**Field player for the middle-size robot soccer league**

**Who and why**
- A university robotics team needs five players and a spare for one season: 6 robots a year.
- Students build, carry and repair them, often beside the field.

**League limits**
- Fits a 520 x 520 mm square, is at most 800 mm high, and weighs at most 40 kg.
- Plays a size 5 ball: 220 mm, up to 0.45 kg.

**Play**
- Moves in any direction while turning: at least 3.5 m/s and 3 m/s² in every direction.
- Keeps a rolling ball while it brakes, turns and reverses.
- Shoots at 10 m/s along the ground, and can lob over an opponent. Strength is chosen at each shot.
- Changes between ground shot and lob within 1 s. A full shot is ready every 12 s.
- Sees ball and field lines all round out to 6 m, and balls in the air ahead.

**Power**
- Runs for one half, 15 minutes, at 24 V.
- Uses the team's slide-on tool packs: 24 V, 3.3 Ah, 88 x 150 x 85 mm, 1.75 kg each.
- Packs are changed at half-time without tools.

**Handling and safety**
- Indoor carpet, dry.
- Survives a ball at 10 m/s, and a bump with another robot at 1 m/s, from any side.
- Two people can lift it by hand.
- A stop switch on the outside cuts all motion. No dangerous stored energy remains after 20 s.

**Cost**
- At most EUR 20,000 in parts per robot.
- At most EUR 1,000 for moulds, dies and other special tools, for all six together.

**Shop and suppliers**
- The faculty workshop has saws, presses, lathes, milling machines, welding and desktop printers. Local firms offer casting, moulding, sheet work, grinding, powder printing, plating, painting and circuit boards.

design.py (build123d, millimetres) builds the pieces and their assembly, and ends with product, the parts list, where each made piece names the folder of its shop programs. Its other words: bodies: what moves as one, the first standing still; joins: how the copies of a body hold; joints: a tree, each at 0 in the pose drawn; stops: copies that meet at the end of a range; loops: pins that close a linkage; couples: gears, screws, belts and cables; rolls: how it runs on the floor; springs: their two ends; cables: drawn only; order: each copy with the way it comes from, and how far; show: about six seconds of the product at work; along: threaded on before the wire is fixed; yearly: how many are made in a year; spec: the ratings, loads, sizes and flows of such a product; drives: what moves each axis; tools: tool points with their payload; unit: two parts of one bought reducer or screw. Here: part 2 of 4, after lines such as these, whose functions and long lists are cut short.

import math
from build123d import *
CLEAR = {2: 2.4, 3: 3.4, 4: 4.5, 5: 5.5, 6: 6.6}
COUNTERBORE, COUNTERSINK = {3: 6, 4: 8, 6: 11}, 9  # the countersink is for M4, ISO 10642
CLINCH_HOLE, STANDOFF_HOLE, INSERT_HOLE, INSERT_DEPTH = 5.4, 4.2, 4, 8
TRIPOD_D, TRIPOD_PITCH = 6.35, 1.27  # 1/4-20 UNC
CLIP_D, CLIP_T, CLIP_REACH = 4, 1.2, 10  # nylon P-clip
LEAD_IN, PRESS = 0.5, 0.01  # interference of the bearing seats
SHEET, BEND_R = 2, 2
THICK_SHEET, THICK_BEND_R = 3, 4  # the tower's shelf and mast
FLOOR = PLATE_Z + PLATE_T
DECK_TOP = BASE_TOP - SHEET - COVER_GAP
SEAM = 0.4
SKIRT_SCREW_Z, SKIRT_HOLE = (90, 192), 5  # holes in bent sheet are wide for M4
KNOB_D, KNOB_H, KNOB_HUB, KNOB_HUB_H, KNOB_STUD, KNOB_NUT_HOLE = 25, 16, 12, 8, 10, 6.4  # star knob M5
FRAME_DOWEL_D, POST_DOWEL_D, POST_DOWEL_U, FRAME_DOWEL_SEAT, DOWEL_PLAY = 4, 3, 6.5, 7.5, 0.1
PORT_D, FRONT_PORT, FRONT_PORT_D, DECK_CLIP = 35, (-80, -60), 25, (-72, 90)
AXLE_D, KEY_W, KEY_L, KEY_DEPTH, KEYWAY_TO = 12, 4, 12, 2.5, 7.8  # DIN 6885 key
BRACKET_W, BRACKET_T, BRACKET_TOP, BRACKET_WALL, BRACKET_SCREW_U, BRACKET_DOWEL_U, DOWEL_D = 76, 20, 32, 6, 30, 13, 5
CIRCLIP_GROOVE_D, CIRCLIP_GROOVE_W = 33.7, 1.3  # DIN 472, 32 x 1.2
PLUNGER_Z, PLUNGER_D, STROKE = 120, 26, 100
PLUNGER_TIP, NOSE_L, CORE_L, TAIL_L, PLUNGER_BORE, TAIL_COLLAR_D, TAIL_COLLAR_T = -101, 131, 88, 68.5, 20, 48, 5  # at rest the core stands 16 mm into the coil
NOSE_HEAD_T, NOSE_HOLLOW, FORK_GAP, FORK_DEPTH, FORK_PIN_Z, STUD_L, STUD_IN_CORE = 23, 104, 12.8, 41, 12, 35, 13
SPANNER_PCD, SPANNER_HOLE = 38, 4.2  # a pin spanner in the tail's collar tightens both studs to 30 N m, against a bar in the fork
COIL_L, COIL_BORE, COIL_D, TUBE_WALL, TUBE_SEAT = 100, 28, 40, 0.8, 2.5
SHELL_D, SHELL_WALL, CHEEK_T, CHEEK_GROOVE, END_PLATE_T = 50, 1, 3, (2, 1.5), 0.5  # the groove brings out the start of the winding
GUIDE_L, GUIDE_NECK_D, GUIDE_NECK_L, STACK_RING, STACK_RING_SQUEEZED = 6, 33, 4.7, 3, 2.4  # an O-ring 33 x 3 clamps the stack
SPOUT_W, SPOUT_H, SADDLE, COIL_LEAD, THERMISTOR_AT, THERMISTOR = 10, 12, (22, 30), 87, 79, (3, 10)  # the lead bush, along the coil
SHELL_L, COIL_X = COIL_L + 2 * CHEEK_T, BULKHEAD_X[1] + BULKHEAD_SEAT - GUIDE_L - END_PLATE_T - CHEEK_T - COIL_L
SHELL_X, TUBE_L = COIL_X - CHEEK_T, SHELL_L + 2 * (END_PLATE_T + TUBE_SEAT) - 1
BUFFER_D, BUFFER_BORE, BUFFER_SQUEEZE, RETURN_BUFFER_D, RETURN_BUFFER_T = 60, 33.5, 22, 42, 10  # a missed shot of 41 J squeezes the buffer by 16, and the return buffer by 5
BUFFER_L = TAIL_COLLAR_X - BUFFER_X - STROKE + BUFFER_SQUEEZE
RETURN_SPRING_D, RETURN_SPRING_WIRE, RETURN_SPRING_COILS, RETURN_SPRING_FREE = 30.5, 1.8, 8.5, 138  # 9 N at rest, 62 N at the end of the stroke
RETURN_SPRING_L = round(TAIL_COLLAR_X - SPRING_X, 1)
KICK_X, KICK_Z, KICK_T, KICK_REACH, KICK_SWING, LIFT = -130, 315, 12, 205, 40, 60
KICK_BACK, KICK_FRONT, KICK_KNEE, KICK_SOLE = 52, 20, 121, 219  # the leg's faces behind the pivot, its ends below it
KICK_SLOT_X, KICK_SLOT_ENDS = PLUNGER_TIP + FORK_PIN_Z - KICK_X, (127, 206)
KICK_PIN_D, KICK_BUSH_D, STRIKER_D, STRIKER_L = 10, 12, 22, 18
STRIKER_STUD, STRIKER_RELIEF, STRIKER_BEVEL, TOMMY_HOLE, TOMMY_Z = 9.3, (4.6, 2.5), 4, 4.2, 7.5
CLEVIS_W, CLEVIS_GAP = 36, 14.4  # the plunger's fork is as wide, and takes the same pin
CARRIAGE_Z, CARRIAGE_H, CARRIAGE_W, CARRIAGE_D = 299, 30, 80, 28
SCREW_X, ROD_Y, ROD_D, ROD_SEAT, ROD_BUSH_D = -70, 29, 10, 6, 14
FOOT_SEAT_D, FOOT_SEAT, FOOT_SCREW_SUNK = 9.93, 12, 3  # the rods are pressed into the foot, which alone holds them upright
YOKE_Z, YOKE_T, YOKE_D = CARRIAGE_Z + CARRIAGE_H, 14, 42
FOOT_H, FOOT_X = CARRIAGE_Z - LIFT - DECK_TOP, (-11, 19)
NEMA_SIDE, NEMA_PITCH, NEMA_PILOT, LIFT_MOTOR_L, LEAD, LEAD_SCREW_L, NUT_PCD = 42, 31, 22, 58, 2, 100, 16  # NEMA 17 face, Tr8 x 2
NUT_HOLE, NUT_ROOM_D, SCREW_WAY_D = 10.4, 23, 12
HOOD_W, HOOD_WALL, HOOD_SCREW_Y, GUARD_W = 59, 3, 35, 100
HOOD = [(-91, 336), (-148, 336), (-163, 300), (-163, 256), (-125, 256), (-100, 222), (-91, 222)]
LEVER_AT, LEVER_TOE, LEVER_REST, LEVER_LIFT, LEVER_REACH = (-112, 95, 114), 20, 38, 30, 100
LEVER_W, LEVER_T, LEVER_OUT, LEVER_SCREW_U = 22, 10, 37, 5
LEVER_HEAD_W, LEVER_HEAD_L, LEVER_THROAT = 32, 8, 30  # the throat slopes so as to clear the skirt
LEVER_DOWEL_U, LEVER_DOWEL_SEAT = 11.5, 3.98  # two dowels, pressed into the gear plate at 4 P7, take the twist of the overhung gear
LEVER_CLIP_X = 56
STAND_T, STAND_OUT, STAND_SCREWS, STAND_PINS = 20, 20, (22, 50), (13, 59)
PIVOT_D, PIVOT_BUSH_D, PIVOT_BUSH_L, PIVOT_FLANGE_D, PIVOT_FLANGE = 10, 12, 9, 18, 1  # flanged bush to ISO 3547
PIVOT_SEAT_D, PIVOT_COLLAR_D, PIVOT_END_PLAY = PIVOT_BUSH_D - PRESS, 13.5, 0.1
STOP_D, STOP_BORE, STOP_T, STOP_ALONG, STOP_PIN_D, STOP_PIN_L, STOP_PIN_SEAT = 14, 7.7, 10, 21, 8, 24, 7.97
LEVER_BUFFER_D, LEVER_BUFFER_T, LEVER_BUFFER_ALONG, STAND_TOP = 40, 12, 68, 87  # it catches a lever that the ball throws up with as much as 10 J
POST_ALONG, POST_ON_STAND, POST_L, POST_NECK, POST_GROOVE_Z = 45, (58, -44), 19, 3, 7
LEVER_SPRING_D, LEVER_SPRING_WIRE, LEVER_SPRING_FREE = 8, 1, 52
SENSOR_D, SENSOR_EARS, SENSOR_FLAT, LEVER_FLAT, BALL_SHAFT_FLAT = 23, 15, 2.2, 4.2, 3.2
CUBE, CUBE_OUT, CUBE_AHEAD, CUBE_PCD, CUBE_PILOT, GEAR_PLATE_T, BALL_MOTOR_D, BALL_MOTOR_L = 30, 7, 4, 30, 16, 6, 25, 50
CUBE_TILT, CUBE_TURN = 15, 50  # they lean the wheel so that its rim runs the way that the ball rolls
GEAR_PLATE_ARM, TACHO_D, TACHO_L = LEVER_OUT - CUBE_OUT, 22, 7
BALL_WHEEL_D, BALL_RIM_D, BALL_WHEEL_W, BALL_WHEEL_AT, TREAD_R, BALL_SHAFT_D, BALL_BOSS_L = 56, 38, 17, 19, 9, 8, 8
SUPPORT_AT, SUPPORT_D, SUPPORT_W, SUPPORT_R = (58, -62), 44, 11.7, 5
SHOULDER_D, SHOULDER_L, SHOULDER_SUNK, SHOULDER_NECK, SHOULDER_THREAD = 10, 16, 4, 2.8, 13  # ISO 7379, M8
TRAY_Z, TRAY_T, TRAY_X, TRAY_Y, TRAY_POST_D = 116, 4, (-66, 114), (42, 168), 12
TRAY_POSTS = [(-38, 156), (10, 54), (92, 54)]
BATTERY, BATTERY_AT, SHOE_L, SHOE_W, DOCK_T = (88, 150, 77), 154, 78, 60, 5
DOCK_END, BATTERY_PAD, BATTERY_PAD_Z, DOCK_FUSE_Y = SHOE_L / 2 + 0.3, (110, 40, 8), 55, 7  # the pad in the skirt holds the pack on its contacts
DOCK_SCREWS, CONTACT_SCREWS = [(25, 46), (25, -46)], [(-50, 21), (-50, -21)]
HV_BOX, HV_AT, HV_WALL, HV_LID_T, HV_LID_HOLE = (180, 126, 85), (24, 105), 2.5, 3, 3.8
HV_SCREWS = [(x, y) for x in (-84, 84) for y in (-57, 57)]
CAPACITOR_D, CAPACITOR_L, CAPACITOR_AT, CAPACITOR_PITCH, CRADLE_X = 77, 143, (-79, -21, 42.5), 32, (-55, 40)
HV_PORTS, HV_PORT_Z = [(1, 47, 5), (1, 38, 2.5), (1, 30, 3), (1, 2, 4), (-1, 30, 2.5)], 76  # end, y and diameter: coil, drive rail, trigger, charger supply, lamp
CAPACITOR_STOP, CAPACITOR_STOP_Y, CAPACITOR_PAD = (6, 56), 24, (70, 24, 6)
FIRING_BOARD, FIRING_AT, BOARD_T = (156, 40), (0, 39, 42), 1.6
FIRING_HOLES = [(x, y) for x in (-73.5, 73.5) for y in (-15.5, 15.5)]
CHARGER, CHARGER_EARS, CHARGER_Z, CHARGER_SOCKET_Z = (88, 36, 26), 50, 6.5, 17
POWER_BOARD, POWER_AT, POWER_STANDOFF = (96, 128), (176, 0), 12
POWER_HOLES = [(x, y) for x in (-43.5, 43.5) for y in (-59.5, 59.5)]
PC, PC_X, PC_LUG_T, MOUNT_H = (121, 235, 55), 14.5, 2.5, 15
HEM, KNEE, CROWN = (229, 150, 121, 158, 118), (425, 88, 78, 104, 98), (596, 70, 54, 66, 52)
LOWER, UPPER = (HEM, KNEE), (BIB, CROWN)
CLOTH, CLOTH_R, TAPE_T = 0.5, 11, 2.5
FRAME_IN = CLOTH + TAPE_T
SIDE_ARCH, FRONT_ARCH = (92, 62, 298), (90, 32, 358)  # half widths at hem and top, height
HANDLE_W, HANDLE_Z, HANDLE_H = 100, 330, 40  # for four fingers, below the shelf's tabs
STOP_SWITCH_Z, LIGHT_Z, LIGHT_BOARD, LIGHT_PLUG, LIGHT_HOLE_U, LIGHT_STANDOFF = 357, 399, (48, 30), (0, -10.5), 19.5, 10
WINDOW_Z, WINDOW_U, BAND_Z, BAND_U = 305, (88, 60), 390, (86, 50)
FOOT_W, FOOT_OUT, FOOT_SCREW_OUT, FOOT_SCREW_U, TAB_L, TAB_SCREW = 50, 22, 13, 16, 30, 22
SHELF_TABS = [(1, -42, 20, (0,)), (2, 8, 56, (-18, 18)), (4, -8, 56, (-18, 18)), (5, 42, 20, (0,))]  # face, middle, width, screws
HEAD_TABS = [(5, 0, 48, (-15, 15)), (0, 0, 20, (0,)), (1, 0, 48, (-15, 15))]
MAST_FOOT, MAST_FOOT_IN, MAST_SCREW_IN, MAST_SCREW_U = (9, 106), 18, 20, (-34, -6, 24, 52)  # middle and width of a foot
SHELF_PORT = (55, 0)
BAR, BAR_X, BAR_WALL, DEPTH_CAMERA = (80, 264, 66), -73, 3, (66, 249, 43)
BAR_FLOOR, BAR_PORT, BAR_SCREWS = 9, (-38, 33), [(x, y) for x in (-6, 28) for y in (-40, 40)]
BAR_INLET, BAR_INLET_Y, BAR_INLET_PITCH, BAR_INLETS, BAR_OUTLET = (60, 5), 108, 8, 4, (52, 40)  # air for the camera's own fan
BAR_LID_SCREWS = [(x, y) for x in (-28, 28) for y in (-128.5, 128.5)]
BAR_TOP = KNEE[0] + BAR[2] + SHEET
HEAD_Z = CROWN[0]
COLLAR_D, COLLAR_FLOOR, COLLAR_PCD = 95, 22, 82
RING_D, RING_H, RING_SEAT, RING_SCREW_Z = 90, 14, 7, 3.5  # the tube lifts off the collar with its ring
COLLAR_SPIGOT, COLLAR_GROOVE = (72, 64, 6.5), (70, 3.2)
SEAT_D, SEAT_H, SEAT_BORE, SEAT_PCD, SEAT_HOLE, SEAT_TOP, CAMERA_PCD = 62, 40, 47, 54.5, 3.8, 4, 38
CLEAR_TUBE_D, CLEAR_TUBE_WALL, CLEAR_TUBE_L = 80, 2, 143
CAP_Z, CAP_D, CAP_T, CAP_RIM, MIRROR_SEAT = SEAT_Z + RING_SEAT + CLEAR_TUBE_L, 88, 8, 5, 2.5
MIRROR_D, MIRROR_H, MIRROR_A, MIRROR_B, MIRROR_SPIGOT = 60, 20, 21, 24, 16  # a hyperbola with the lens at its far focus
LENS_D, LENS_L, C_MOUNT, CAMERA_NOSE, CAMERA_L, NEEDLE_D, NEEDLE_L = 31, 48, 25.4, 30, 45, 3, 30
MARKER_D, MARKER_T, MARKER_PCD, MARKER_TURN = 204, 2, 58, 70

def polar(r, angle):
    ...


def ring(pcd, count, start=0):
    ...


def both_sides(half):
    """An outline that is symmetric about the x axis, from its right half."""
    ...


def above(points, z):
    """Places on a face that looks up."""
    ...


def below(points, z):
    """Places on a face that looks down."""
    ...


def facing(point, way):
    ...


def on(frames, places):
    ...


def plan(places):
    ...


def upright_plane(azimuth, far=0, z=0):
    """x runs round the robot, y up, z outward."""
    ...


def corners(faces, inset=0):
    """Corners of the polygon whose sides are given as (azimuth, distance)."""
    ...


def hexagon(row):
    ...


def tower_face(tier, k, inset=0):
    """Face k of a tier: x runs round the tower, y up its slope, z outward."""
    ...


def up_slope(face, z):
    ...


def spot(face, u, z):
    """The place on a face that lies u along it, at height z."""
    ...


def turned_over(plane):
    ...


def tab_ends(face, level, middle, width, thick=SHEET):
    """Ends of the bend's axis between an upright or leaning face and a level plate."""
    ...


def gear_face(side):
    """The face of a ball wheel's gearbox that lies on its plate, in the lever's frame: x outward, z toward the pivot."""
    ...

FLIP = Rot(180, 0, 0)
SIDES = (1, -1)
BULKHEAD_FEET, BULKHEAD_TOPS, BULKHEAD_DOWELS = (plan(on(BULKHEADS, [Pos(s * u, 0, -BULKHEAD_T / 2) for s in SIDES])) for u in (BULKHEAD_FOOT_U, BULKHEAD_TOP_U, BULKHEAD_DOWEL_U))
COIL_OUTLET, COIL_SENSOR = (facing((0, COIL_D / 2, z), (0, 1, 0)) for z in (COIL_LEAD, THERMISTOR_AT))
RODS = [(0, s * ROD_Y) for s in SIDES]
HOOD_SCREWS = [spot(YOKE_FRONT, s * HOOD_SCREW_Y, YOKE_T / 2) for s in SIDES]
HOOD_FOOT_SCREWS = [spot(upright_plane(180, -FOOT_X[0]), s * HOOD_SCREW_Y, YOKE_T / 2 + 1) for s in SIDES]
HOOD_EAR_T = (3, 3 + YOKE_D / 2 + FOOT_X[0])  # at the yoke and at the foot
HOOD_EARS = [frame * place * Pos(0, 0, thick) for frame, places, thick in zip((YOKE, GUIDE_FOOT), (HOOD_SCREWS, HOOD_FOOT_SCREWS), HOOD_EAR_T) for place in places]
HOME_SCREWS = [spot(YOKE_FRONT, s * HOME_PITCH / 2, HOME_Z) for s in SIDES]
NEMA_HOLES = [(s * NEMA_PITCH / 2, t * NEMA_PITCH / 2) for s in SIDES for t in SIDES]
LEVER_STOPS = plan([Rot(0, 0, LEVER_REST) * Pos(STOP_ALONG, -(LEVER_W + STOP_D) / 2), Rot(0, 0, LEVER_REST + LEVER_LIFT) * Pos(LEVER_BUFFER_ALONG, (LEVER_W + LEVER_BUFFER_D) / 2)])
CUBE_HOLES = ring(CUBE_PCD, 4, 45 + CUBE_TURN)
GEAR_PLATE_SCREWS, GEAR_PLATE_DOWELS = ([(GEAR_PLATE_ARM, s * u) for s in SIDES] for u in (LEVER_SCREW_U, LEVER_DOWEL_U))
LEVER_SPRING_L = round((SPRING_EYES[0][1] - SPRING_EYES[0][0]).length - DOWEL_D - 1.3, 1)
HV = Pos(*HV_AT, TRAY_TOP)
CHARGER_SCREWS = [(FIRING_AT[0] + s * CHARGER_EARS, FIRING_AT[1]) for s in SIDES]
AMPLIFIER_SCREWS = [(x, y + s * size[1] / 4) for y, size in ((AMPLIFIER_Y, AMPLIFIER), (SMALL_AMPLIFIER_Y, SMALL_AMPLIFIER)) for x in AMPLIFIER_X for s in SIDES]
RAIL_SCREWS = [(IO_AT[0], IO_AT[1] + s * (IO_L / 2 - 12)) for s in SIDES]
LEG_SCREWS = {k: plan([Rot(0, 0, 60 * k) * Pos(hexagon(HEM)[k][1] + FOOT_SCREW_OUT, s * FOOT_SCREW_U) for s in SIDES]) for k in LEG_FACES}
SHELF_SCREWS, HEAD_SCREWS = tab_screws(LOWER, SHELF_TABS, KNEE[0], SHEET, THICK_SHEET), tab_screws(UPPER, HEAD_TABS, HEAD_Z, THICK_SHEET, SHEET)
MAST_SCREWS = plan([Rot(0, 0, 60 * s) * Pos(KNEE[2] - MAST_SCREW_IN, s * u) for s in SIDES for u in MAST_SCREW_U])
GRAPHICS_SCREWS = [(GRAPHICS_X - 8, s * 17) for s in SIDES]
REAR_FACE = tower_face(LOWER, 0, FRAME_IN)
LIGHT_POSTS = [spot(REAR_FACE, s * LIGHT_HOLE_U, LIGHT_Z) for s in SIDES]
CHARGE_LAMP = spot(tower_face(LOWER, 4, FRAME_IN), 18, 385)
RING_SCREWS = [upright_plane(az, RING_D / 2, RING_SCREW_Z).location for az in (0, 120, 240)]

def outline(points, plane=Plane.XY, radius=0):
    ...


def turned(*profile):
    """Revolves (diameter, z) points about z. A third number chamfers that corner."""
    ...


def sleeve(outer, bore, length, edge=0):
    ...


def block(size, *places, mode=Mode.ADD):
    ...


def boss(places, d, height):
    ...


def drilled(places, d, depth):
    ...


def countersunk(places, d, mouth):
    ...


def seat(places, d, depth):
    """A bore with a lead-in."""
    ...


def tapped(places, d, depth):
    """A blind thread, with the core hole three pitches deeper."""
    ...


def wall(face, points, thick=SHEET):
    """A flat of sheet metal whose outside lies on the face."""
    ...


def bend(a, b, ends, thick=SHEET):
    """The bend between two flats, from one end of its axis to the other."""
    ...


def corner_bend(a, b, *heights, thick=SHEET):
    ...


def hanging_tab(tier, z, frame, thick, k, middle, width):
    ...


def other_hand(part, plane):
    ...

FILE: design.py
def make_plunger_guide():
    bore, end = PLUNGER_D + 0.2, GUIDE_L + GUIDE_NECK_L
    with BuildPart() as guide:
        turned((bore, TUBE_SEAT), (COIL_BORE + 0.1, TUBE_SEAT), (COIL_BORE + 0.1, 0, 0.3), (SHELL_D, 0), (SHELL_D, GUIDE_L, LEAD_IN), (GUIDE_NECK_D, GUIDE_L),
               (GUIDE_NECK_D, end, LEAD_IN), (bore, end, 0.3))
    return guide.part


def ring_of(outer, bore, length, edge=0):
    with BuildPart() as part:
        sleeve(outer, bore, length, edge)
    return part.part


def make_coil_tube():
    return ring_of(COIL_BORE, COIL_BORE - 2 * TUBE_WALL, TUBE_L)


def make_coil():
    return ring_of(COIL_D, COIL_BORE, COIL_L)


def make_coil_cheek():
    width, depth = CHEEK_GROOVE
    with BuildPart() as cheek:
        sleeve(SHELL_D - 2 * SHELL_WALL - 0.6, COIL_BORE + 0.2, CHEEK_T)
        block((width, COIL_D / 2, depth), Pos(0, COIL_D / 4 + width), mode=Mode.SUBTRACT)
    return cheek.part


def make_lead_bush():
    """A saddle between winding and shell, with a spout in which the kick lead and the thermistor are potted."""
    width, length = SADDLE
    with BuildPart() as bush:
        with BuildSketch(Plane.XY.offset(COIL_L - length)):
            Circle(SHELL_D / 2 - SHELL_WALL - 0.3)
            Rectangle(width, SHELL_D, align=(Align.CENTER, Align.MIN), mode=Mode.INTERSECT)
        extrude(amount=length)
        with BuildSketch(Plane.XZ):
            with Locations((0, (COIL_LEAD + THERMISTOR_AT) / 2)):
                SlotCenterToCenter(COIL_LEAD - THERMISTOR_AT, SPOUT_W - 0.6, rotation=90)
        extrude(amount=-COIL_D / 2 - SPOUT_H)
        drilled([FLIP], COIL_D, COIL_L)
        block((6, COIL_D + 4, COIL_L - COIL_LEAD), Pos(0, 0, COIL_LEAD), mode=Mode.SUBTRACT)  # way for the two sleeved ends
        drilled([COIL_OUTLET * Pos(0, 0, SPOUT_H)], 5.4, SPOUT_H + 1)
        drilled([COIL_SENSOR * Pos(0, 0, SPOUT_H)], THERMISTOR[0] + 0.2, SPOUT_H + 1)
    return bush.part


def make_coil_end_plate():
    return ring_of(SHELL_D - 0.2, COIL_BORE + 0.2, END_PLATE_T)


def make_coil_shell():
    with BuildPart() as shell:
        sleeve(SHELL_D, SHELL_D - 2 * SHELL_WALL, SHELL_L)
        with BuildSketch(Plane.XZ):
            with Locations((0, SHELL_L)):
                SlotCenterToCenter(2 * (SHELL_L - CHEEK_T - THERMISTOR_AT), SPOUT_W, rotation=90)  # open, so that the shell slides over the lead bush
        extrude(amount=-SHELL_D, mode=Mode.SUBTRACT)
    return shell.part


def make_plunger_nose():
    with BuildPart() as nose:
        turned((0, NOSE_HOLLOW), (PLUNGER_BORE, NOSE_HOLLOW), (PLUNGER_BORE, 0), (CLEVIS_W, 0, 2), (CLEVIS_W, NOSE_HEAD_T), (PLUNGER_D, NOSE_HEAD_T), (PLUNGER_D, NOSE_L), (0, NOSE_L))
        block((FORK_GAP, CLEVIS_W + 2, FORK_DEPTH), mode=Mode.SUBTRACT)  # the fork's pin drives the lever, and holds it back after a missed shot
        drilled([facing((CLEVIS_W / 2, 0, FORK_PIN_Z), (1, 0, 0))], KICK_PIN_D, CLEVIS_W)
        tapped([Pos(0, 0, NOSE_L)], 8, STUD_L - STUD_IN_CORE + 2)
    return nose.part


def make_plunger_core():
    with BuildPart() as core:
        sleeve(PLUNGER_D, 0, CORE_L, LEAD_IN)
        tapped([FLIP, Pos(0, 0, CORE_L)], 8, STUD_IN_CORE + 3)
    return core.part


def make_plunger_tail():
    collar = TAIL_L - TAIL_COLLAR_T
    with BuildPart() as tail:
        turned((8, 0), (PLUNGER_D, 0, LEAD_IN), (PLUNGER_D, collar), (TAIL_COLLAR_D, collar), (TAIL_COLLAR_D, TAIL_L, LEAD_IN), (PLUNGER_BORE, TAIL_L),
               (PLUNGER_BORE, STUD_L - STUD_IN_CORE), (8, STUD_L - STUD_IN_CORE))
        drilled(above(ring(SPANNER_PCD, 2, 90), TAIL_L), SPANNER_HOLE, TAIL_COLLAR_T)
    return tail.part


def make_plunger_buffer():
    with BuildPart() as buffer:
        turned((BUFFER_BORE, 0), (BUFFER_D, 0), (TAIL_COLLAR_D, BUFFER_L), (BUFFER_BORE, BUFFER_L))
    return buffer.part


def make_return_buffer():
    return ring_of(RETURN_BUFFER_D, PLUNGER_D + 1.5, RETURN_BUFFER_T)


def make_plunger_spring():
    return ring_of(RETURN_SPRING_D, RETURN_SPRING_D - 2 * RETURN_SPRING_WIRE, RETURN_SPRING_L)  # its envelope


# Kick lever and height drive

def make_kick_lever():
    top, bottom = KICK_SLOT_ENDS
    with BuildPart() as lever:
        with BuildSketch() as side:
            with BuildLine():
                Polyline(polar(13, 20), (KICK_BACK, -KICK_KNEE), (KICK_BACK, -KICK_SOLE), (KICK_FRONT, -KICK_SOLE), (KICK_FRONT, -KICK_KNEE), polar(13, 200))
                ThreePointArc(polar(13, 200), polar(13, 110), polar(13, 20))
            make_face()
            fillet(side.vertices().group_by(Axis.Y)[1], 40)
            fillet(side.vertices().group_by(Axis.Y)[0].sort_by(Axis.X)[-1], 8)
            with Locations((KICK_SLOT_X, -(top + bottom) / 2)):
                SlotCenterToCenter(bottom - top, KICK_PIN_D + 0.1, rotation=90, mode=Mode.SUBTRACT)
        extrude(amount=KICK_T / 2, both=True)
        seat([Pos(0, 0, KICK_T / 2), FLIP * Pos(0, 0, KICK_T / 2)], KICK_BUSH_D, KICK_T)
        drilled([facing((KICK_FRONT, -KICK_REACH, 0), (-1, 0, 0))], 6, KICK_SLOT_X - KICK_FRONT)
    return lever.part


def make_striking_pin():
    neck, relief = STRIKER_RELIEF
    with BuildPart() as pin:
        turned((0, -STRIKER_STUD), (6, -STRIKER_STUD, 0.7), (6, -relief), (neck, -relief), (neck, 0), (STRIKER_D, 0, STRIKER_BEVEL), (STRIKER_D, STRIKER_L), (0, STRIKER_L))
        fillet(pin.edges().filter_by(GeomType.CIRCLE).sort_by(Axis.Z)[-1], 7)
        drilled([facing((0, STRIKER_D / 2, TOMMY_Z), (0, 1, 0))], TOMMY_HOLE, STRIKER_D)
    return pin.part


def make_kick_pivot():
    half = CLEVIS_W / 2 + 0.15
    with BuildPart() as pin:
        end = [(KICK_PIN_D, half), (8, half), (8, half + 1.1), (KICK_PIN_D, half + 1.1), (KICK_PIN_D, half + 3.5, LEAD_IN), (0, half + 3.5)]  # DIN 6799 groove
        end = [(d - 0.04 * (d == KICK_PIN_D), *rest) for d, *rest in end]
        turned(*end, *((d, -z, *edge) for d, z, *edge in reversed(end)))
    return pin.part


def make_carriage():
    nose, half = KICK_X - SCREW_X - 13, CARRIAGE_D / 2
    with BuildPart() as carriage:
        with BuildSketch() as top:
            Polygon(*both_sides([(half, CARRIAGE_W / 2), (-half, CARRIAGE_W / 2), (-half, CLEVIS_W / 2), (nose, CLEVIS_W / 2), (nose, CLEVIS_GAP / 2), (-29, CLEVIS_GAP / 2)]), align=None)
            fillet(top.vertices().filter_by(lambda v: v.X > nose + 1), 5.5)
        extrude(amount=CARRIAGE_H)
        seat(above(RODS, CARRIAGE_H) + below(RODS, 0), ROD_BUSH_D, CARRIAGE_H)
        drilled([FLIP], NUT_HOLE, CARRIAGE_H)
        drilled([FLIP], NUT_ROOM_D, CARRIAGE_H - 16)
        drilled(below(ring(NUT_PCD, 4), 0), CLEAR[3], CARRIAGE_H)
        drilled([facing((KICK_X - SCREW_X, CLEVIS_W / 2, KICK_Z - CARRIAGE_Z), (0, 1, 0))], KICK_PIN_D, CLEVIS_W)
    return carriage.part


def make_guide_rod():
    length = YOKE_Z - DECK_TOP - FOOT_H + FOOT_SEAT + ROD_SEAT
    with BuildPart() as rod:
        sleeve(ROD_D - 0.05, 0, length, LEAD_IN)
        tapped([FLIP, Pos(0, 0, length)], 4, 12)
    return rod.part


def make_guide_foot():
    with BuildPart() as foot:
        extrude(outline(both_sides([(x, CARRIAGE_W / 2) for x in FOOT_X]), radius=1), FOOT_H)
        seat(above(RODS, FOOT_H), FOOT_SEAT_D, FOOT_SEAT)
        drilled(below(RODS, 0), CLEAR[4], FOOT_H)
        drilled(below(RODS, 0), COUNTERBORE[4], FOOT_SCREW_SUNK)
        drilled([FLIP], SCREW_WAY_D, FOOT_H)
        bolts = above([(x - SCREW_X, y) for x, y in BULKHEAD_TOPS[:2]], FOOT_H)
        drilled(bolts, CLEAR[6], FOOT_H)
        drilled(bolts, COUNTERBORE[6], 4)
        drilled(below([(x - SCREW_X, y) for x, y in BULKHEAD_DOWELS[:2]], 0), FRAME_DOWEL_D + DOWEL_PLAY, 6)
        tapped(HOOD_FOOT_SCREWS, 3, 8)
    return foot.part


def make_guide_yoke():
    with BuildPart() as yoke:
        block((YOKE_D, CARRIAGE_W, YOKE_T))
        seat([Pos(0, 0, YOKE_T)], NEMA_PILOT + 0.1, YOKE_T)
        drilled([FLIP], NUT_ROOM_D, 8)
        drilled(below(NEMA_HOLES, 0), CLEAR[3], YOKE_T)
        drilled(below(NEMA_HOLES, 0), COUNTERBORE[3], YOKE_T - 6)
        seat(below(RODS, 0), ROD_D, ROD_SEAT)
        drilled(below(RODS, 0), CLEAR[4], YOKE_T)
        tapped(HOOD_SCREWS, 3, 8)
        tapped(HOME_SCREWS, 2, 4.5)
    return yoke.part


def make_kicker_hood():
    (back, top), (front, low), sole = HOOD[0], HOOD[3], HOOD[-1][1]
    with BuildPart() as hood:
        extrude(outline(HOOD, Plane.XZ), HOOD_W / 2, both=True)
        for thick, z in zip(HOOD_EAR_T, (YOKE_Z, sole)):
            block((thick, CARRIAGE_W, YOKE_T), Pos(back - HOOD_EAR_T[0] + thick / 2, 0, z))
        room = [(SCREW_X, top - HOOD_WALL), (HOOD[1][0] + 2, top - HOOD_WALL), (front + HOOD_WALL, HOOD[2][1]), (front + HOOD_WALL, sole), (SCREW_X, sole)]
        extrude(outline(room, Plane.XZ), HOOD_W / 2 - HOOD_WALL, both=True, mode=Mode.SUBTRACT)
        block((18, 26, 20), Pos(back, 0, YOKE_Z), mode=Mode.SUBTRACT)  # round the home switch
        guard = [(front + 1, low), (front - 12, low), (front - 12, low + 8), (front - 7, low + 14), (front + 1, low + 14)]
        extrude(outline(guard, Plane.XZ), GUARD_W / 2, both=True)
        drilled(HOOD_EARS, CLEAR[3] + 0.4, max(HOOD_EAR_T))
    return hood.part


# Ball levers

def make_right_lever_stand():
    foot, face = FLOOR - LEVER_AT[2], STAND_T / 2
    with BuildPart() as stand:
        with BuildSketch() as side:
            Polygon((4, foot), (68, foot), (68, -36), (38, -22), (38, 10), (8, STAND_TOP), (-22, STAND_TOP), (-22, -14), (4, -14), align=None)
            fillet(side.vertices().filter_by(lambda v: v.Y > foot + 1), 7)
        extrude(amount=face, both=True)
        seat([Pos(0, 0, face), FLIP * Pos(0, 0, face)], PIVOT_SEAT_D, STAND_T)
        drilled(above(LEVER_STOPS, face), STOP_PIN_SEAT, STAND_T)
        drilled(above([POST_ON_STAND], face), DOWEL_D, STAND_T)
        tapped(below(ring(2 * SENSOR_EARS, 2), -face), 3, 8)
        drilled(below([SUPPORT_AT], -face), 8, STAND_T)
        seat(below([SUPPORT_AT], -face), SHOULDER_D, SHOULDER_SUNK)
        drilled([facing((x, foot, 0), (0, -1, 0)) for x in STAND_PINS], FRAME_DOWEL_D + DOWEL_PLAY, 6)
        tapped([facing((x, foot, 0), (0, -1, 0)) for x in STAND_SCREWS], 6, 14)
    return stand.part


def make_left_lever_stand():
    return other_hand(make_right_lever_stand(), Plane.XY)


def make_ball_lever():
    end, half = Pos(0, 0, -LEVER_OUT) * gear_face(1) * Pos(0, 0, GEAR_PLATE_T), LEVER_W / 2
    chin, low, high = plan([end * Pos(0, s * LEVER_HEAD_W / 2, back) for s, back in ((-1, LEVER_HEAD_L), (-1, 0), (1, 0))])
    throat, nape = (x - (abs(y) - half) / math.tan(math.radians(slope)) for (x, y), slope in ((chin, LEVER_THROAT), (high, CUBE_TILT)))
    with BuildPart() as lever:
        with BuildSketch() as side:
            Polygon((-half, -half), (throat, -half), chin, low, high, (nape, half), (-half, half), align=None)
            fillet(side.vertices().sort_by(end.z_axis)[2:], 8)
        extrude(amount=LEVER_T / 2, both=True)
        drilled([Pos(LEVER_CLIP_X, 0, LEVER_T / 2)], 4, LEVER_T)
        seat([Pos(0, 0, LEVER_T / 2), FLIP * Pos(0, 0, LEVER_T / 2)], PIVOT_D, LEVER_T)
        drilled([Pos(POST_ALONG, 0, LEVER_T / 2)], DOWEL_D, LEVER_T)
        drilled([facing((-LEVER_W / 2, 0, 0), (-1, 0, 0))], 4, LEVER_W / 2)
        tapped(on([end], below(GEAR_PLATE_SCREWS, 0)), 4, 8)
        drilled(on([end], below(GEAR_PLATE_DOWELS, 0)), FRAME_DOWEL_D + DOWEL_PLAY, 7)
    return lever.part


def make_lever_shaft():
    inner, outer = (STAND_OUT + s * (STAND_T / 2 + PIVOT_FLANGE + PIVOT_END_PLAY) for s in (-1, 1))
    hub, end, d, stub = LEVER_OUT - LEVER_T / 2, LEVER_OUT + LEVER_T / 2, PIVOT_D - 0.03, PIVOT_D - 0.01
    with BuildPart() as shaft:
        turned((0, -2), (6, -2, 0.3), (6, 5.8), (d, 5.8, 0.3), (d, inner - 1.2), (8, inner - 1.2), (8, inner - 0.1), (d, inner - 0.1),  # DIN 6799 groove
               (d, outer), (PIVOT_COLLAR_D, outer), (PIVOT_COLLAR_D, hub), (stub, hub), (stub, end, LEAD_IN), (0, end))
        block((2, PIVOT_D, 7.5), Pos(-SENSOR_FLAT - 1, 0, -2), mode=Mode.SUBTRACT)
        block((2, PIVOT_D, LEVER_T), Pos(-LEVER_FLAT - 1, 0, hub + 2), mode=Mode.SUBTRACT)
    return shaft.part


def make_anchor_post():
    top = POST_GROOVE_Z + 3
    with BuildPart() as post:
        d = DOWEL_D + 0.03
        turned((0, top - POST_L), (d, top - POST_L, LEAD_IN), (d, POST_GROOVE_Z - 1), (POST_NECK, POST_GROOVE_Z - 1), (POST_NECK, POST_GROOVE_Z + 1), (d, POST_GROOVE_Z + 1), (d, top), (0, top))
    return post.part


def make_lever_spring():
    return ring_of(LEVER_SPRING_D, LEVER_SPRING_D - 2 * LEVER_SPRING_WIRE, LEVER_SPRING_L)  # its envelope; the hooks lie in the posts' necks


def make_lever_stop():
    return ring_of(STOP_D, STOP_BORE, STOP_T)


def make_lever_buffer():
    return ring_of(LEVER_BUFFER_D, STOP_BORE, LEVER_BUFFER_T)


def make_gear_plate():
    edge = GEAR_PLATE_ARM + LEVER_T / 2
    with BuildPart() as plate:
        with BuildSketch() as blank:
            Rectangle(CUBE + 2, CUBE + 2, rotation=CUBE_TURN)
            with Locations((edge / 2, 0)):
                Rectangle(edge, LEVER_HEAD_W)
            fillet(blank.vertices(), 1.5)
        extrude(amount=GEAR_PLATE_T)
        drilled(below(CUBE_HOLES, 0), CLEAR[3], GEAR_PLATE_T)
        drilled(below(GEAR_PLATE_SCREWS, 0), CLEAR[4], GEAR_PLATE_T)
        drilled(below(GEAR_PLATE_DOWELS, 0), LEVER_DOWEL_SEAT, GEAR_PLATE_T)
    return plate.part


def make_ball_wheel():
    half = BALL_WHEEL_W / 2
    with BuildPart() as wheel:
        turned((BALL_SHAFT_D, -half, LEAD_IN), (BALL_RIM_D, -half, LEAD_IN), (BALL_RIM_D, half), (20, half), (20, half + BALL_BOSS_L, LEAD_IN), (BALL_SHAFT_D, half + BALL_BOSS_L, LEAD_IN))
        drilled([facing((10, 0, half + BALL_BOSS_L / 2), (1, 0, 0))], 4, 10)
    return wheel.part


def make_ball_tyre():
    half = BALL_WHEEL_W / 2
    shoulder = BALL_WHEEL_D / 2 - TREAD_R + math.sqrt(TREAD_R**2 - half**2)
    with BuildPart() as tyre:
        with BuildSketch(Plane.XZ):
            with BuildLine():
                Polyline((shoulder, half), (BALL_RIM_D / 2, half), (BALL_RIM_D / 2, -half), (shoulder, -half))
                ThreePointArc((shoulder, -half), (BALL_WHEEL_D / 2, 0), (shoulder, half))
            make_face()
        revolve(axis=Axis.Z)
    return tyre.part


def make_ball_support():
    with BuildPart() as roller:
        sleeve(SUPPORT_D, SHOULDER_D + 0.1, SUPPORT_W)
        fillet(roller.edges().filter_by(GeomType.CIRCLE).group_by(SortBy.RADIUS)[-1], SUPPORT_R)
    return roller.part


# Electronics bays

def make_battery_dock():
    half = SHOE_W / 2
    with BuildPart() as dock:
        extrude(outline(both_sides([(-SHOE_L / 2 - 18, half + 10), (10, half + 10), (16, half + 22), (DOCK_END, half + 22)]), radius=3), DOCK_T)
        for s in SIDES:
            rail = [(s * y, DOCK_T + z) for y, z in ((half + 0.4, 0), (half + 10, 0), (half + 10, 7.1), (half - 3.6, 7.1), (half - 3.6, 4.4), (half + 0.4, 4.4))]
            extrude(outline(rail, Plane.YZ), DOCK_END, both=True)
        block((4, SHOE_W + 20, 4), Pos(-DOCK_END - 2, 0, DOCK_T))  # end stop
        drilled(above(DOCK_SCREWS + CONTACT_SCREWS, DOCK_T), CLEAR[4], DOCK_T)
    return dock.part


def pad(size):
    with BuildPart() as foam:
        block(size)
    return foam.part


def make_battery_pad():
    return pad(BATTERY_PAD)


def make_capacitor_pad():
    return pad(CAPACITOR_PAD)


def make_tray_post():
    with BuildPart() as post:
        sleeve(TRAY_POST_D, 0, TRAY_Z - FLOOR)
        tapped([FLIP, Pos(0, 0, TRAY_Z - FLOOR)], 4, 10)
    return post.part


def tray(side, *holes):
    with BuildPart() as plate:
        extrude(outline([(TRAY_X[i], side * TRAY_Y[j]) for i, j in ((0, 0), (1, 0), (1, 1), (0, 1))], radius=5), TRAY_T)
        posts = above([(x, side * y) for x, y in TRAY_POSTS], TRAY_T)
        drilled(posts, CLEAR[4], TRAY_T)
        countersunk(posts, CLEAR[4], COUNTERSINK)
        for points, d in holes:
            drilled(above(points, TRAY_T), d, TRAY_T)
    return plate.part


def make_amplifier_tray():
    return tray(-1, (AMPLIFIER_SCREWS, CLEAR[3]), (RAIL_SCREWS, 3))


def make_kicker_tray():
    return tray(1, (plan(on([HV], above(HV_SCREWS, 0))), CLEAR[3]))


def cradles(z, height):
    """Ribs that hold the capacitor's can, drawn at the box's heights."""
    x, y, centre = CAPACITOR_AT
    with BuildSketch(*[Plane.YZ.offset(at) for at in CRADLE_X]) as ribs:
        with Locations((y, z + height / 2)):
            Rectangle(60, height)
        with Locations((y, centre)):
            Circle(CAPACITOR_D / 2 + 0.1, mode=Mode.SUBTRACT)
    extrude(ribs.sketch, 3, both=True)


def make_high_voltage_box():
    length, width, height = HV_BOX
    posts = [(FIRING_AT[0] + x, FIRING_AT[1] + y) for x, y in FIRING_HOLES]
    with BuildPart() as box:
        block(HV_BOX)
        fillet(box.edges().filter_by(Axis.Z), 5)
        block((length - 2 * HV_WALL, width - 2 * HV_WALL, height), Pos(0, 0, HV_WALL), mode=Mode.SUBTRACT)
        block((9, 9, height), *above(HV_SCREWS, 0))
        boss(above(posts, 0), 8, FIRING_AT[2])
        cradles(0, 18)
        for can, end in ((CAPACITOR_AT[0] - 0.3, 1 - length / 2), (CAPACITOR_AT[0] + CAPACITOR_L + 0.3, length / 2 - 1)):  # buttresses from the can to the end walls
            block((abs(end - can), *CAPACITOR_STOP), *above([((can + end) / 2, CAPACITOR_AT[1] + s * CAPACITOR_STOP_Y) for s in SIDES], 0))
        block((20, 20, CHARGER_Z), *above(CHARGER_SCREWS, 0))
        block((70, 3, FIRING_AT[2]), *above([(FIRING_AT[0] - 10, FIRING_AT[1] + s * (FIRING_BOARD[1] / 2 - 0.2)) for s in SIDES], 0))  # ledges under the board's plugs
        drilled(above(HV_SCREWS, height) + below(HV_SCREWS, 0) + above(posts, FIRING_AT[2]), INSERT_HOLE, INSERT_DEPTH)
        drilled(below(CHARGER_SCREWS, 0), INSERT_HOLE, CHARGER_Z)
        for end, y, d in HV_PORTS:  # the leads are laid in from above
            block((2 * HV_WALL, d + 0.6, height), Pos(end * (length - HV_WALL) / 2, y, HV_PORT_Z - d / 2), mode=Mode.SUBTRACT)
    return box.part


def make_high_voltage_lid():
    with BuildPart() as lid:
        block((*HV_BOX[:2], HV_LID_T), Pos(0, 0, HV_BOX[2]))
        fillet(lid.edges().filter_by(Axis.Z), 5)
        cradles(HV_BOX[2] - 16, 16)
        for end, y, d in HV_PORTS:  # tongues shut the notches and grip the leads
            block((HV_WALL, d, HV_BOX[2] - HV_PORT_Z - d / 2), Pos(end * (HV_BOX[0] - HV_WALL) / 2, y, HV_PORT_Z + d / 2))
        drilled(below(HV_SCREWS, HV_BOX[2]), HV_LID_HOLE, HV_LID_T)
    return lid.part


def circuit_board(size, holes):
    with BuildPart() as board:
        block((*size, BOARD_T))
        drilled(above(holes, BOARD_T), 3.2, BOARD_T)
    return board.part


def make_firing_board():
    return circuit_board(FIRING_BOARD, FIRING_HOLES)


def make_power_board():
    return circuit_board(POWER_BOARD, POWER_HOLES)


def make_light_board():
    return circuit_board(LIGHT_BOARD, ring(2 * LIGHT_HOLE_U, 2))


# Tower

def tower_openings(k, margin=0):
    """The arch of face k and, on the sides, the hand hole above it, as (u, z) outlines with the radii of their lower and upper corners."""
    low, high, top = (size + margin for size in (FRONT_ARCH if k == 3 else SIDE_ARCH))
    foot = low + 20 * (low - high) / (top - HEM[0])
    half, z0, z1 = HANDLE_W / 2 + margin, HANDLE_Z - margin, HANDLE_Z + HANDLE_H + margin
    arch = [(-foot, HEM[0] - 20), (foot, HEM[0] - 20), (high, top), (-high, top)], 0, 24 if k == 3 else 12
    return [arch] if k == 3 else [arch, ([(-half, z0), (half, z0), (half, z1), (-half, z1)], 6, 6)]


def cut_opening(face, points, low_r, high_r, depth):
    with BuildSketch(face) as opening:
        Polygon(*[(u, up_slope(face, z)) for u, z in points], align=None)
        fillet(opening.vertices().group_by(Axis.Y)[-1], high_r)
        if low_r:
            fillet(opening.vertices().group_by(Axis.Y)[0], low_r)
    extrude(opening.sketch, depth, both=True, mode=Mode.SUBTRACT)


def rear_opening(z, width, height):
    return [(-width / 2, z - height / 2), (width / 2, z - height / 2), (width / 2, z + height / 2), (-width / 2, z + height / 2)], 6, 6


def tower_leg(k):
    """A leg on face k, with a wing to the middle of each next face and a foot turned outward."""
    face, top = tower_face(LOWER, k, FRAME_IN), KNEE[0] - 2
    edges = []
    for s in SIDES:
        wing = tower_face(LOWER, k + s, FRAME_IN)
        edges.append(corner_bend(face, wing, HEM[0], top))
        wall(wing, [*edges[-1], spot(wing, -s * SEAM, top).position, spot(wing, -s * SEAM, HEM[0]).position])
    inside, sole = turned_over(face.offset(-SHEET)), turned_over(Plane.XY.offset(DECK_TOP))
    heel = bend(inside, sole, tab_ends(inside, sole, 0, FOOT_W))
    wall(face, [*heel, *edges[0], *edges[1][::-1]])
    wall(sole, [*heel, *(end + Vector(*polar(FOOT_OUT, 60 * k), 0) for end in heel[::-1])])
    for s in SIDES:
        for opening in tower_openings((k + s) % 6, 1):
            cut_opening(tower_face(LOWER, k + s, FRAME_IN), *opening, SHEET + 0.1)
    drilled(below(LEG_SCREWS[k], DECK_TOP), SKIRT_HOLE, SHEET)
    drilled(SHELF_SCREWS, SKIRT_HOLE, SHEET)


def make_rear_tower_leg():
    with BuildPart() as leg:
        tower_leg(0)
        block((12.9, 19.2, SHEET), spot(REAR_FACE, 0, STOP_SWITCH_Z) * FLIP, mode=Mode.SUBTRACT)  # snap-in rocker, 19 x 13
        cut_opening(REAR_FACE, *rear_opening(LIGHT_Z, 24, 17), SHEET + 0.1)
        drilled(LIGHT_POSTS, STANDOFF_HOLE, SHEET)
    return leg.part


def make_right_tower_leg():
    with BuildPart() as leg:
        tower_leg(2)
    return leg.part


def make_left_tower_leg():
    with BuildPart() as leg:
        mirror(make_right_tower_leg(), about=Plane.XZ)
        drilled([CHARGE_LAMP], 5.1, SHEET)
    return leg.part

def make_tower_shelf():
    z, thick = KNEE[0], THICK_SHEET
    with BuildPart() as shelf:
        roots = [hanging_tab(LOWER, z, SHEET, thick, *tab[:3]) for tab in SHELF_TABS]
        wall(Plane.XY.offset(z), [(78, 16, z), *roots[0], (46, 54, z), (-22, 94, z), *roots[1], (-90, 44, z),
                                  (-90, -44, z), *roots[2], (-22, -94, z), (46, -54, z), *roots[3], (78, -16, z)], thick)
        drilled(SHELF_SCREWS, CLINCH_HOLE, SHEET + thick)
        drilled(above(MAST_SCREWS, z), SKIRT_HOLE, thick)
        drilled(above([(BAR_X + x, y) for x, y in BAR_SCREWS] + GRAPHICS_SCREWS, z), CLEAR[3], thick)
        drilled(above([SHELF_PORT], z), PORT_D, thick)
    return shelf.part


def make_tower_mast():
    rear, sole, thick = tower_face(UPPER, 0, FRAME_IN), turned_over(Plane.XY.offset(KNEE[0])), THICK_SHEET
    low, top = KNEE[0] + 11, HEAD_Z - 2
    with BuildPart() as mast:
        edges = []
        for s in SIDES:
            wing = tower_face(UPPER, s, FRAME_IN)
            edges.append(corner_bend(rear, wing, low, top, thick=thick))
            heel = bend(wing, sole, tab_ends(wing, sole, s * MAST_FOOT[0], MAST_FOOT[1], thick), thick)[::s]
            wall(wing, [*edges[-1][::-1], *heel, *(spot(wing, s * u, z).position for u, z in ((70, low), (66, BAR_TOP), (38, top)))], thick)
            wall(sole, [*heel, *(end - Vector(*polar(MAST_FOOT_IN, 60 * s), 0) for end in heel[::-1])], thick)
        drilled(below(MAST_SCREWS, KNEE[0]), CLINCH_HOLE, thick)
        wall(rear, [*edges[0], *edges[1][::-1]], thick)
        drilled(HEAD_SCREWS, SKIRT_HOLE, thick)
    return mast.part


def make_head_plate():
    with BuildPart() as plate:
        roots = [end for tab in HEAD_TABS for end in hanging_tab(UPPER, HEAD_Z, THICK_SHEET, SHEET, *tab[:3])]
        wall(Plane.XY.offset(HEAD_Z), [*roots, *((x, y, HEAD_Z) for x, y in both_sides([(-10, 59), (-16, 63), (-46, 47), (-50, 40)]))])
        drilled(HEAD_SCREWS, CLINCH_HOLE, THICK_SHEET + SHEET)
        drilled(above(ring(COLLAR_PCD, 3), HEAD_Z), CLEAR[4], SHEET)
        drilled([Pos(0, 0, HEAD_Z)], SEAT_BORE, SHEET)
    return plate.part


def tower_body(tier, inset):
    with BuildPart() as body:
        block((500, 500, tier[1][0] - tier[0][0]), Pos(0, 0, tier[0][0]))
        for k in range(6):
            split(bisect_by=tower_face(tier, k, inset), keep=Keep.BOTTOM)
        fillet(body.edges().filter_by(Plane.XY, reverse=True), CLOTH_R - inset)
    return body.part


def cut_away(azimuth, points):
    extrude(outline(points, upright_plane(azimuth, 40)), 150, dir=(*polar(1, azimuth), 0), mode=Mode.SUBTRACT)


def make_lower_shirt():
    top = KNEE[0]
    with BuildPart() as shirt:
        add(tower_body(LOWER, 0))
        add(tower_body(LOWER, CLOTH), mode=Mode.SUBTRACT)
        for k in (1, 3, 5):
            for opening in tower_openings(k):
                cut_opening(tower_face(LOWER, k), *opening, 2 * CLOTH)
        for opening in (rear_opening(STOP_SWITCH_Z, 30, 29), rear_opening(LIGHT_Z, 28, 21)):
            cut_opening(tower_face(LOWER, 0), *opening, 2 * CLOTH)
        for s in SIDES:  # the black legs show below the camera bar
            cut_away(60 * s, [(s * u, z) for u, z in ((WINDOW_U[0], WINDOW_Z), (200, WINDOW_Z), (200, top), (WINDOW_U[1], top), (WINDOW_U[1] + 3, BAND_Z))])
        half = [(BAND_U[1], BAND_Z), (BAND_U[0], WINDOW_Z), (200, WINDOW_Z), (200, top)]
        cut_away(180, [*half, *((-u, z) for u, z in reversed(half))])
        block((150, SEAM, top), Pos(-100, 0), mode=Mode.SUBTRACT)  # it closes over the front arch
    return shirt.part


def make_upper_shirt():
    low, high = KNEE[0], BAR_TOP + CLOTH
    with BuildPart() as shirt:
        add(tower_body(UPPER, 0))
        add(tower_body(UPPER, CLOTH), mode=Mode.SUBTRACT)
        for s in SIDES:
            cut_away(60 * s, [(s * WINDOW_U[1], low), (s * 200, low), (s * 200, high), (s * WINDOW_U[1], high)])
        cut_away(180, [(-200, low), (200, low), (200, high), (-200, high)])
        cut_away(120, [(0, low), (SEAM, low), (SEAM, HEAD_Z), (0, HEAD_Z)])  # the seam
    return shirt.part


def make_shirt_top():
    with BuildPart() as panel:
        extrude(outline(corners(hexagon(CROWN)), radius=CLOTH_R), CLOTH)
        drilled([FLIP], COLLAR_D + 1, CLOTH)
    return panel.part


def make_camera_bar():
    depth, width, height = BAR
    with BuildPart() as bar:
        block(BAR)
        fillet(bar.edges().filter_by(Axis.Z), 2)
        block((depth - 2 * BAR_WALL, DEPTH_CAMERA[1] + 1, height), Pos(0, 0, BAR_WALL), mode=Mode.SUBTRACT)
        boss(above(BAR_SCREWS, 0), 10, BAR_FLOOR)
        boss([Pos()], 24, BAR_FLOOR)
        block((2 * BAR_WALL + 1, DEPTH_CAMERA[1] - 6, DEPTH_CAMERA[2] - 3), Pos(-depth / 2, 0, BAR_FLOOR + 5), mode=Mode.SUBTRACT)  # window
        drilled(above(BAR_LID_SCREWS, height) + below(BAR_SCREWS, 0), INSERT_HOLE, INSERT_DEPTH - 0.5)
        drilled([FLIP], 7, BAR_FLOOR)  # for a 1/4-20 screw
        drilled([FLIP], 13, 4)
        drilled([facing((depth / 2, *BAR_PORT), (1, 0, 0))], 16, BAR_WALL)  # for the lead
        with BuildSketch():  # air comes in under the overhanging ends
            with GridLocations(0, 2 * BAR_INLET_Y, 1, 2), GridLocations(0, BAR_INLET_PITCH, 1, BAR_INLETS):
                SlotOverall(*BAR_INLET)
        extrude(amount=BAR_WALL, mode=Mode.SUBTRACT)
        with BuildSketch(upright_plane(0, depth / 2, BAR_PORT[1])):  # and leaves behind the shirt
            RectangleRounded(*BAR_OUTLET, 4)
        extrude(amount=-BAR_WALL, mode=Mode.SUBTRACT)
    return bar.part


def make_camera_bar_lid():
    with BuildPart() as lid:
        block((*BAR[:2], SHEET))
        fillet(lid.edges().filter_by(Axis.Z), 2)
        drilled(above(BAR_LID_SCREWS, SHEET), CLEAR[3], SHEET)
    return lid.part


# Head

def make_tube_collar():
    (spigot, bore, height), (groove, width) = COLLAR_SPIGOT, COLLAR_GROOVE
    low, high, top = (COLLAR_FLOOR + z for z in (RING_SCREW_Z - width / 2, RING_SCREW_Z + width / 2, height))
    d = spigot - 0.06
    with BuildPart() as collar:
        turned((68, 0), (COLLAR_D, 0), (COLLAR_D, COLLAR_FLOOR, 1), (d, COLLAR_FLOOR), (d, low), (groove, low), (groove, high), (d, high), (d, top, LEAD_IN), (bore, top), (bore, COLLAR_FLOOR),
               (SEAT_BORE, COLLAR_FLOOR), (SEAT_BORE, COLLAR_FLOOR - SEAT_TOP), (68, COLLAR_FLOOR - SEAT_TOP))
        tapped(below(ring(COLLAR_PCD, 3), 0), 4, 10)
        drilled(above(ring(SEAT_PCD, 3, 60), COLLAR_FLOOR), SEAT_HOLE, SEAT_TOP)  # play to centre the camera under the mirror
    return collar.part


def make_tube_ring():
    with BuildPart() as tube_ring:
        turned((COLLAR_SPIGOT[0], 0, LEAD_IN), (RING_D, 0), (RING_D, RING_H, 1), (CLEAR_TUBE_D + 0.3, RING_H, LEAD_IN), (CLEAR_TUBE_D + 0.3, RING_SEAT), (COLLAR_SPIGOT[0], RING_SEAT))
        drilled(RING_SCREWS, 3, 10)
    return tube_ring.part


def make_camera_seat():
    with BuildPart() as cup:
        turned((SEAT_BORE, 0), (SEAT_D, 0), (SEAT_D, SEAT_H, 1), (CAMERA_NOSE + 0.1, SEAT_H), (CAMERA_NOSE + 0.1, SEAT_H - SEAT_TOP, LEAD_IN), (SEAT_BORE, SEAT_H - SEAT_TOP))
        tapped(below(ring(SEAT_PCD, 3, 60), 0), 3, 8)
        drilled(above(ring(CAMERA_PCD, 4, 45), SEAT_H), CLEAR[3], SEAT_TOP)
    return cup.part


def make_clear_tube():
    return ring_of(CLEAR_TUBE_D, CLEAR_TUBE_D - 2 * CLEAR_TUBE_WALL, CLEAR_TUBE_L)


def make_mirror_cap():
    with BuildPart() as cap:
        turned((CLEAR[4], MIRROR_SEAT), (MIRROR_SPIGOT, MIRROR_SEAT), (MIRROR_SPIGOT, 0), (CLEAR_TUBE_D + 0.3, 0), (CLEAR_TUBE_D + 0.3, -CAP_RIM, LEAD_IN), (CAP_D, -CAP_RIM, LEAD_IN), (CAP_D, CAP_T), (CLEAR[4], CAP_T))
        countersunk([Pos(0, 0, CAP_T)], CLEAR[4], COUNTERSINK)
        drilled(above(ring(MARKER_PCD, 2, MARKER_TURN), CAP_T), 3, CAP_T)
    return cap.part


def make_mirror():
    curve = [(r, MIRROR_A * (math.hypot(1, r / MIRROR_B) - 1) - MIRROR_H) for r in range(3, MIRROR_D // 2 + 1, 3)]
    with BuildPart() as convex:
        with BuildSketch(Plane.XZ):
            with BuildLine():
                Spline(*curve)
                Polyline(curve[-1], (MIRROR_D / 2, 0), (MIRROR_SPIGOT / 2 - 0.05, 0), (MIRROR_SPIGOT / 2 - 0.05, 2), (0, 2), (0, curve[0][1]), curve[0])
            make_face()
        revolve(axis=Axis.Z)
        tapped([Pos(0, 0, 2)], 4, 8)
        drilled(below([(0, 0)], -MIRROR_H), NEEDLE_D + 0.1, 6)
    return convex.part


def make_marker_disc():
    with BuildPart() as disc:
        sleeve(MARKER_D, 0, MARKER_T)
        drilled(above(ring(MARKER_PCD, 2, MARKER_TURN), MARKER_T), CLEAR[3], MARKER_T)
    return disc.part


# Standard parts

SCREW_HEADS = {"ISO4762": {2: (3.8, 2, 1.5), 3: (5.5, 3, 2.5), 4: (7, 4, 3)}, "ISO7380": {3: (5.7, 1.65, 2), 4: (7.6, 2.2, 2.5), 6: (10.5, 3.3, 4)},
               "ISO10642": {4: (8.96, 0, 2.5)}, "ISO4026": {3: (3, 0, 1.5), 4: (4, 0, 2)}}  # diameter, height, key


def make_screw(name):
    standard, size = SCREWS[name][0].split()
    d, length = map(int, size[1:].split("x"))
    head, high, key = SCREW_HEADS[standard][d]
    top = {"ISO4762": [(d, 0), (head, 0), (head, high, d / 10)], "ISO10642": [(d, (d - head) / 2), (head, 0)], "ISO4026": [(d, 0)],
           "ISO7380": [(d, 0), (head, 0), (head, 0.15 * high), (0.9 * head, 0.4 * high), (0.48 * head, high)]}[standard]
    with BuildPart() as screw:
        turned((0, -length), (d, -length, 0.12 * d), *top, (0, high))
        with BuildSketch(Plane.XY.offset(high)):
            RegularPolygon(key / 2, 6, major_radius=False)
        extrude(amount=-0.55 * key, mode=Mode.SUBTRACT)
    return screw.part


def make_dowel(d, length):
    return ring_of(d, 0, length, d / 10)


def make_stud():
    with BuildPart() as stud:
        turned((0, -STUD_L), (8, -STUD_L, 0.6), (8, 0), (0, 0))
    return stud.part


def make_clinch_nut(d=4, hole=CLINCH_HOLE, outside=7.9):
    with BuildPart() as nut:
        turned((d, -0.9), (hole, -0.9), (hole, 0), (outside, 0), (outside, 2), (d, 2))
    return nut.part


def make_star_knob():
    with BuildPart() as knob:
        with BuildSketch(Plane.XY.offset(KNOB_HUB_H)) as star:
            Circle(KNOB_D / 2)
            with PolarLocations(0.56 * KNOB_D, 7):
                Circle(0.15 * KNOB_D, mode=Mode.SUBTRACT)
            fillet(star.vertices(), 1.5)
        extrude(amount=KNOB_H - KNOB_HUB_H)
        fillet(knob.edges().group_by(Axis.Z)[-1], 1)
        turned((0, -KNOB_STUD), (5, -KNOB_STUD, LEAD_IN), (5, 0), (KNOB_HUB, 0), (KNOB_HUB, KNOB_HUB_H), (0, KNOB_HUB_H))
    return knob.part


def make_stack_ring():
    with BuildPart() as o_ring:
        Torus((GUIDE_NECK_D + STACK_RING) / 2, STACK_RING / 2)
    return o_ring.part


def make_insert():
    with BuildPart() as insert:
        turned((3, -6), (INSERT_HOLE, -6), (INSERT_HOLE, 0), (3, 0))
    return insert.part


def make_board_standoff():
    with BuildPart() as standoff:
        with BuildSketch():
            RegularPolygon(5.5 / 2, 6, major_radius=False)
            Circle(1.5, mode=Mode.SUBTRACT)
        extrude(amount=POWER_STANDOFF)
    return standoff.part


def make_key():
    with BuildPart() as key:
        with BuildSketch():
            SlotOverall(KEY_L, KEY_W)
        extrude(amount=KEY_W)
        chamfer(key.edges().filter_by(Plane.XY), 0.2)
    return key.part


def make_circlip():
    outer = CIRCLIP_GROOVE_D / 2
    with BuildPart() as clip:
        with BuildSketch():
            Circle(outer)
            with Locations((0, -0.6)):
                Circle(outer - 2.6, mode=Mode.SUBTRACT)
            with Locations((-5.8, -12.7), (5.8, -12.7)):
                Circle(2.5)
                Circle(1.25, mode=Mode.SUBTRACT)
            Rectangle(6.8, 2 * outer, align=(Align.CENTER, Align.MAX), mode=Mode.SUBTRACT)
        extrude(amount=1.2)
    return clip.part


def make_e_clip(groove, outside, thick):
    with BuildPart() as clip:
        sleeve(outside, groove, thick)
        block((outside, 0.87 * groove, thick), Pos(outside / 2, 0), mode=Mode.SUBTRACT)
    return clip.part


def make_lever_bush():
    low = PIVOT_FLANGE - PIVOT_BUSH_L
    with BuildPart() as bush:
        turned((PIVOT_D, low), (PIVOT_BUSH_D, low, LEAD_IN), (PIVOT_BUSH_D, 0), (PIVOT_FLANGE_D, 0), (PIVOT_FLANGE_D, PIVOT_FLANGE), (PIVOT_D, PIVOT_FLANGE, LEAD_IN))
    return bush.part


def make_kick_bush():
    with BuildPart() as bush:
        turned((KICK_PIN_D, -6), (KICK_BUSH_D, -6, LEAD_IN), (KICK_BUSH_D, 0), (18, 0), (18, 1), (KICK_PIN_D, 1, 0.3))
    return bush.part


def make_shoulder_screw():
    top, d = SHOULDER_L + 7, SHOULDER_D - 0.02
    with BuildPart() as screw:
        turned((0, -SHOULDER_THREAD), (8, -SHOULDER_THREAD, 0.75), (8, -SHOULDER_NECK), (6.25, -SHOULDER_NECK), (6.25, 0), (d, 0), (d, SHOULDER_L), (16, SHOULDER_L),
               (16, top, LEAD_IN), (0, top))
        with BuildSketch(Plane.XY.offset(top)):
            RegularPolygon(2.5, 6, major_radius=False)
        extrude(amount=-4.2, mode=Mode.SUBTRACT)
    return screw.part


def make_depth_camera_screw():
    with BuildPart() as screw:
        turned((0, -12.7), (TRIPOD_D, -12.7, 0.7), (TRIPOD_D, 0), (11.1, 0), (11.1, 0.5), (10, 1.4), (5.4, 3.4), (0, 3.4))
        with BuildSketch(Plane.XY.offset(3.4)):
            RegularPolygon(2, 6, major_radius=False)
        extrude(amount=-2.2, mode=Mode.SUBTRACT)
    return screw.part


def make_grommet(hole, panel):
    with BuildPart() as grommet:
        turned((hole - 3, 1.5, LEAD_IN), (hole + 3, 1.5, LEAD_IN), (hole + 3, 0), (hole, 0), (hole, -panel), (hole + 0.8, -panel), (hole - 1, -panel - 3), (hole - 3, -panel - 3))
        block((hole + 2, 2, panel + 3), *(Rot(180, 0, turn) for turn in (0, 60, 120)), mode=Mode.SUBTRACT)
    return grommet.part


def make_cable_clip():
    with BuildPart() as clip:
        block((CLIP_REACH + 5, 10, 2 * CLIP_T), Pos((CLIP_REACH + 5) / 2, 0))
        with Locations(Pos(0, 0, CLIP_D / 2 + CLIP_T) * Rot(90, 0, 0)):
            Cylinder(CLIP_D / 2 + CLIP_T, 10)
            Hole(CLIP_D / 2)
        drilled(below([(CLIP_REACH, 0)], 0), 4.4, 2 * CLIP_T)
    return clip.part


def make_rubber_mount():
    with BuildPart() as mount:
        turned((0, -10), (4, -10, LEAD_IN), (4, 0), (15, 0, 0.3), (15, MOUNT_H, 0.3), (4, MOUNT_H), (4, MOUNT_H - 4), (0, MOUNT_H - 4))
    return mount.part


def make_hook_and_loop_strip():
    with BuildPart() as strip:
        block((20, 50, TAPE_T))
    return strip.part
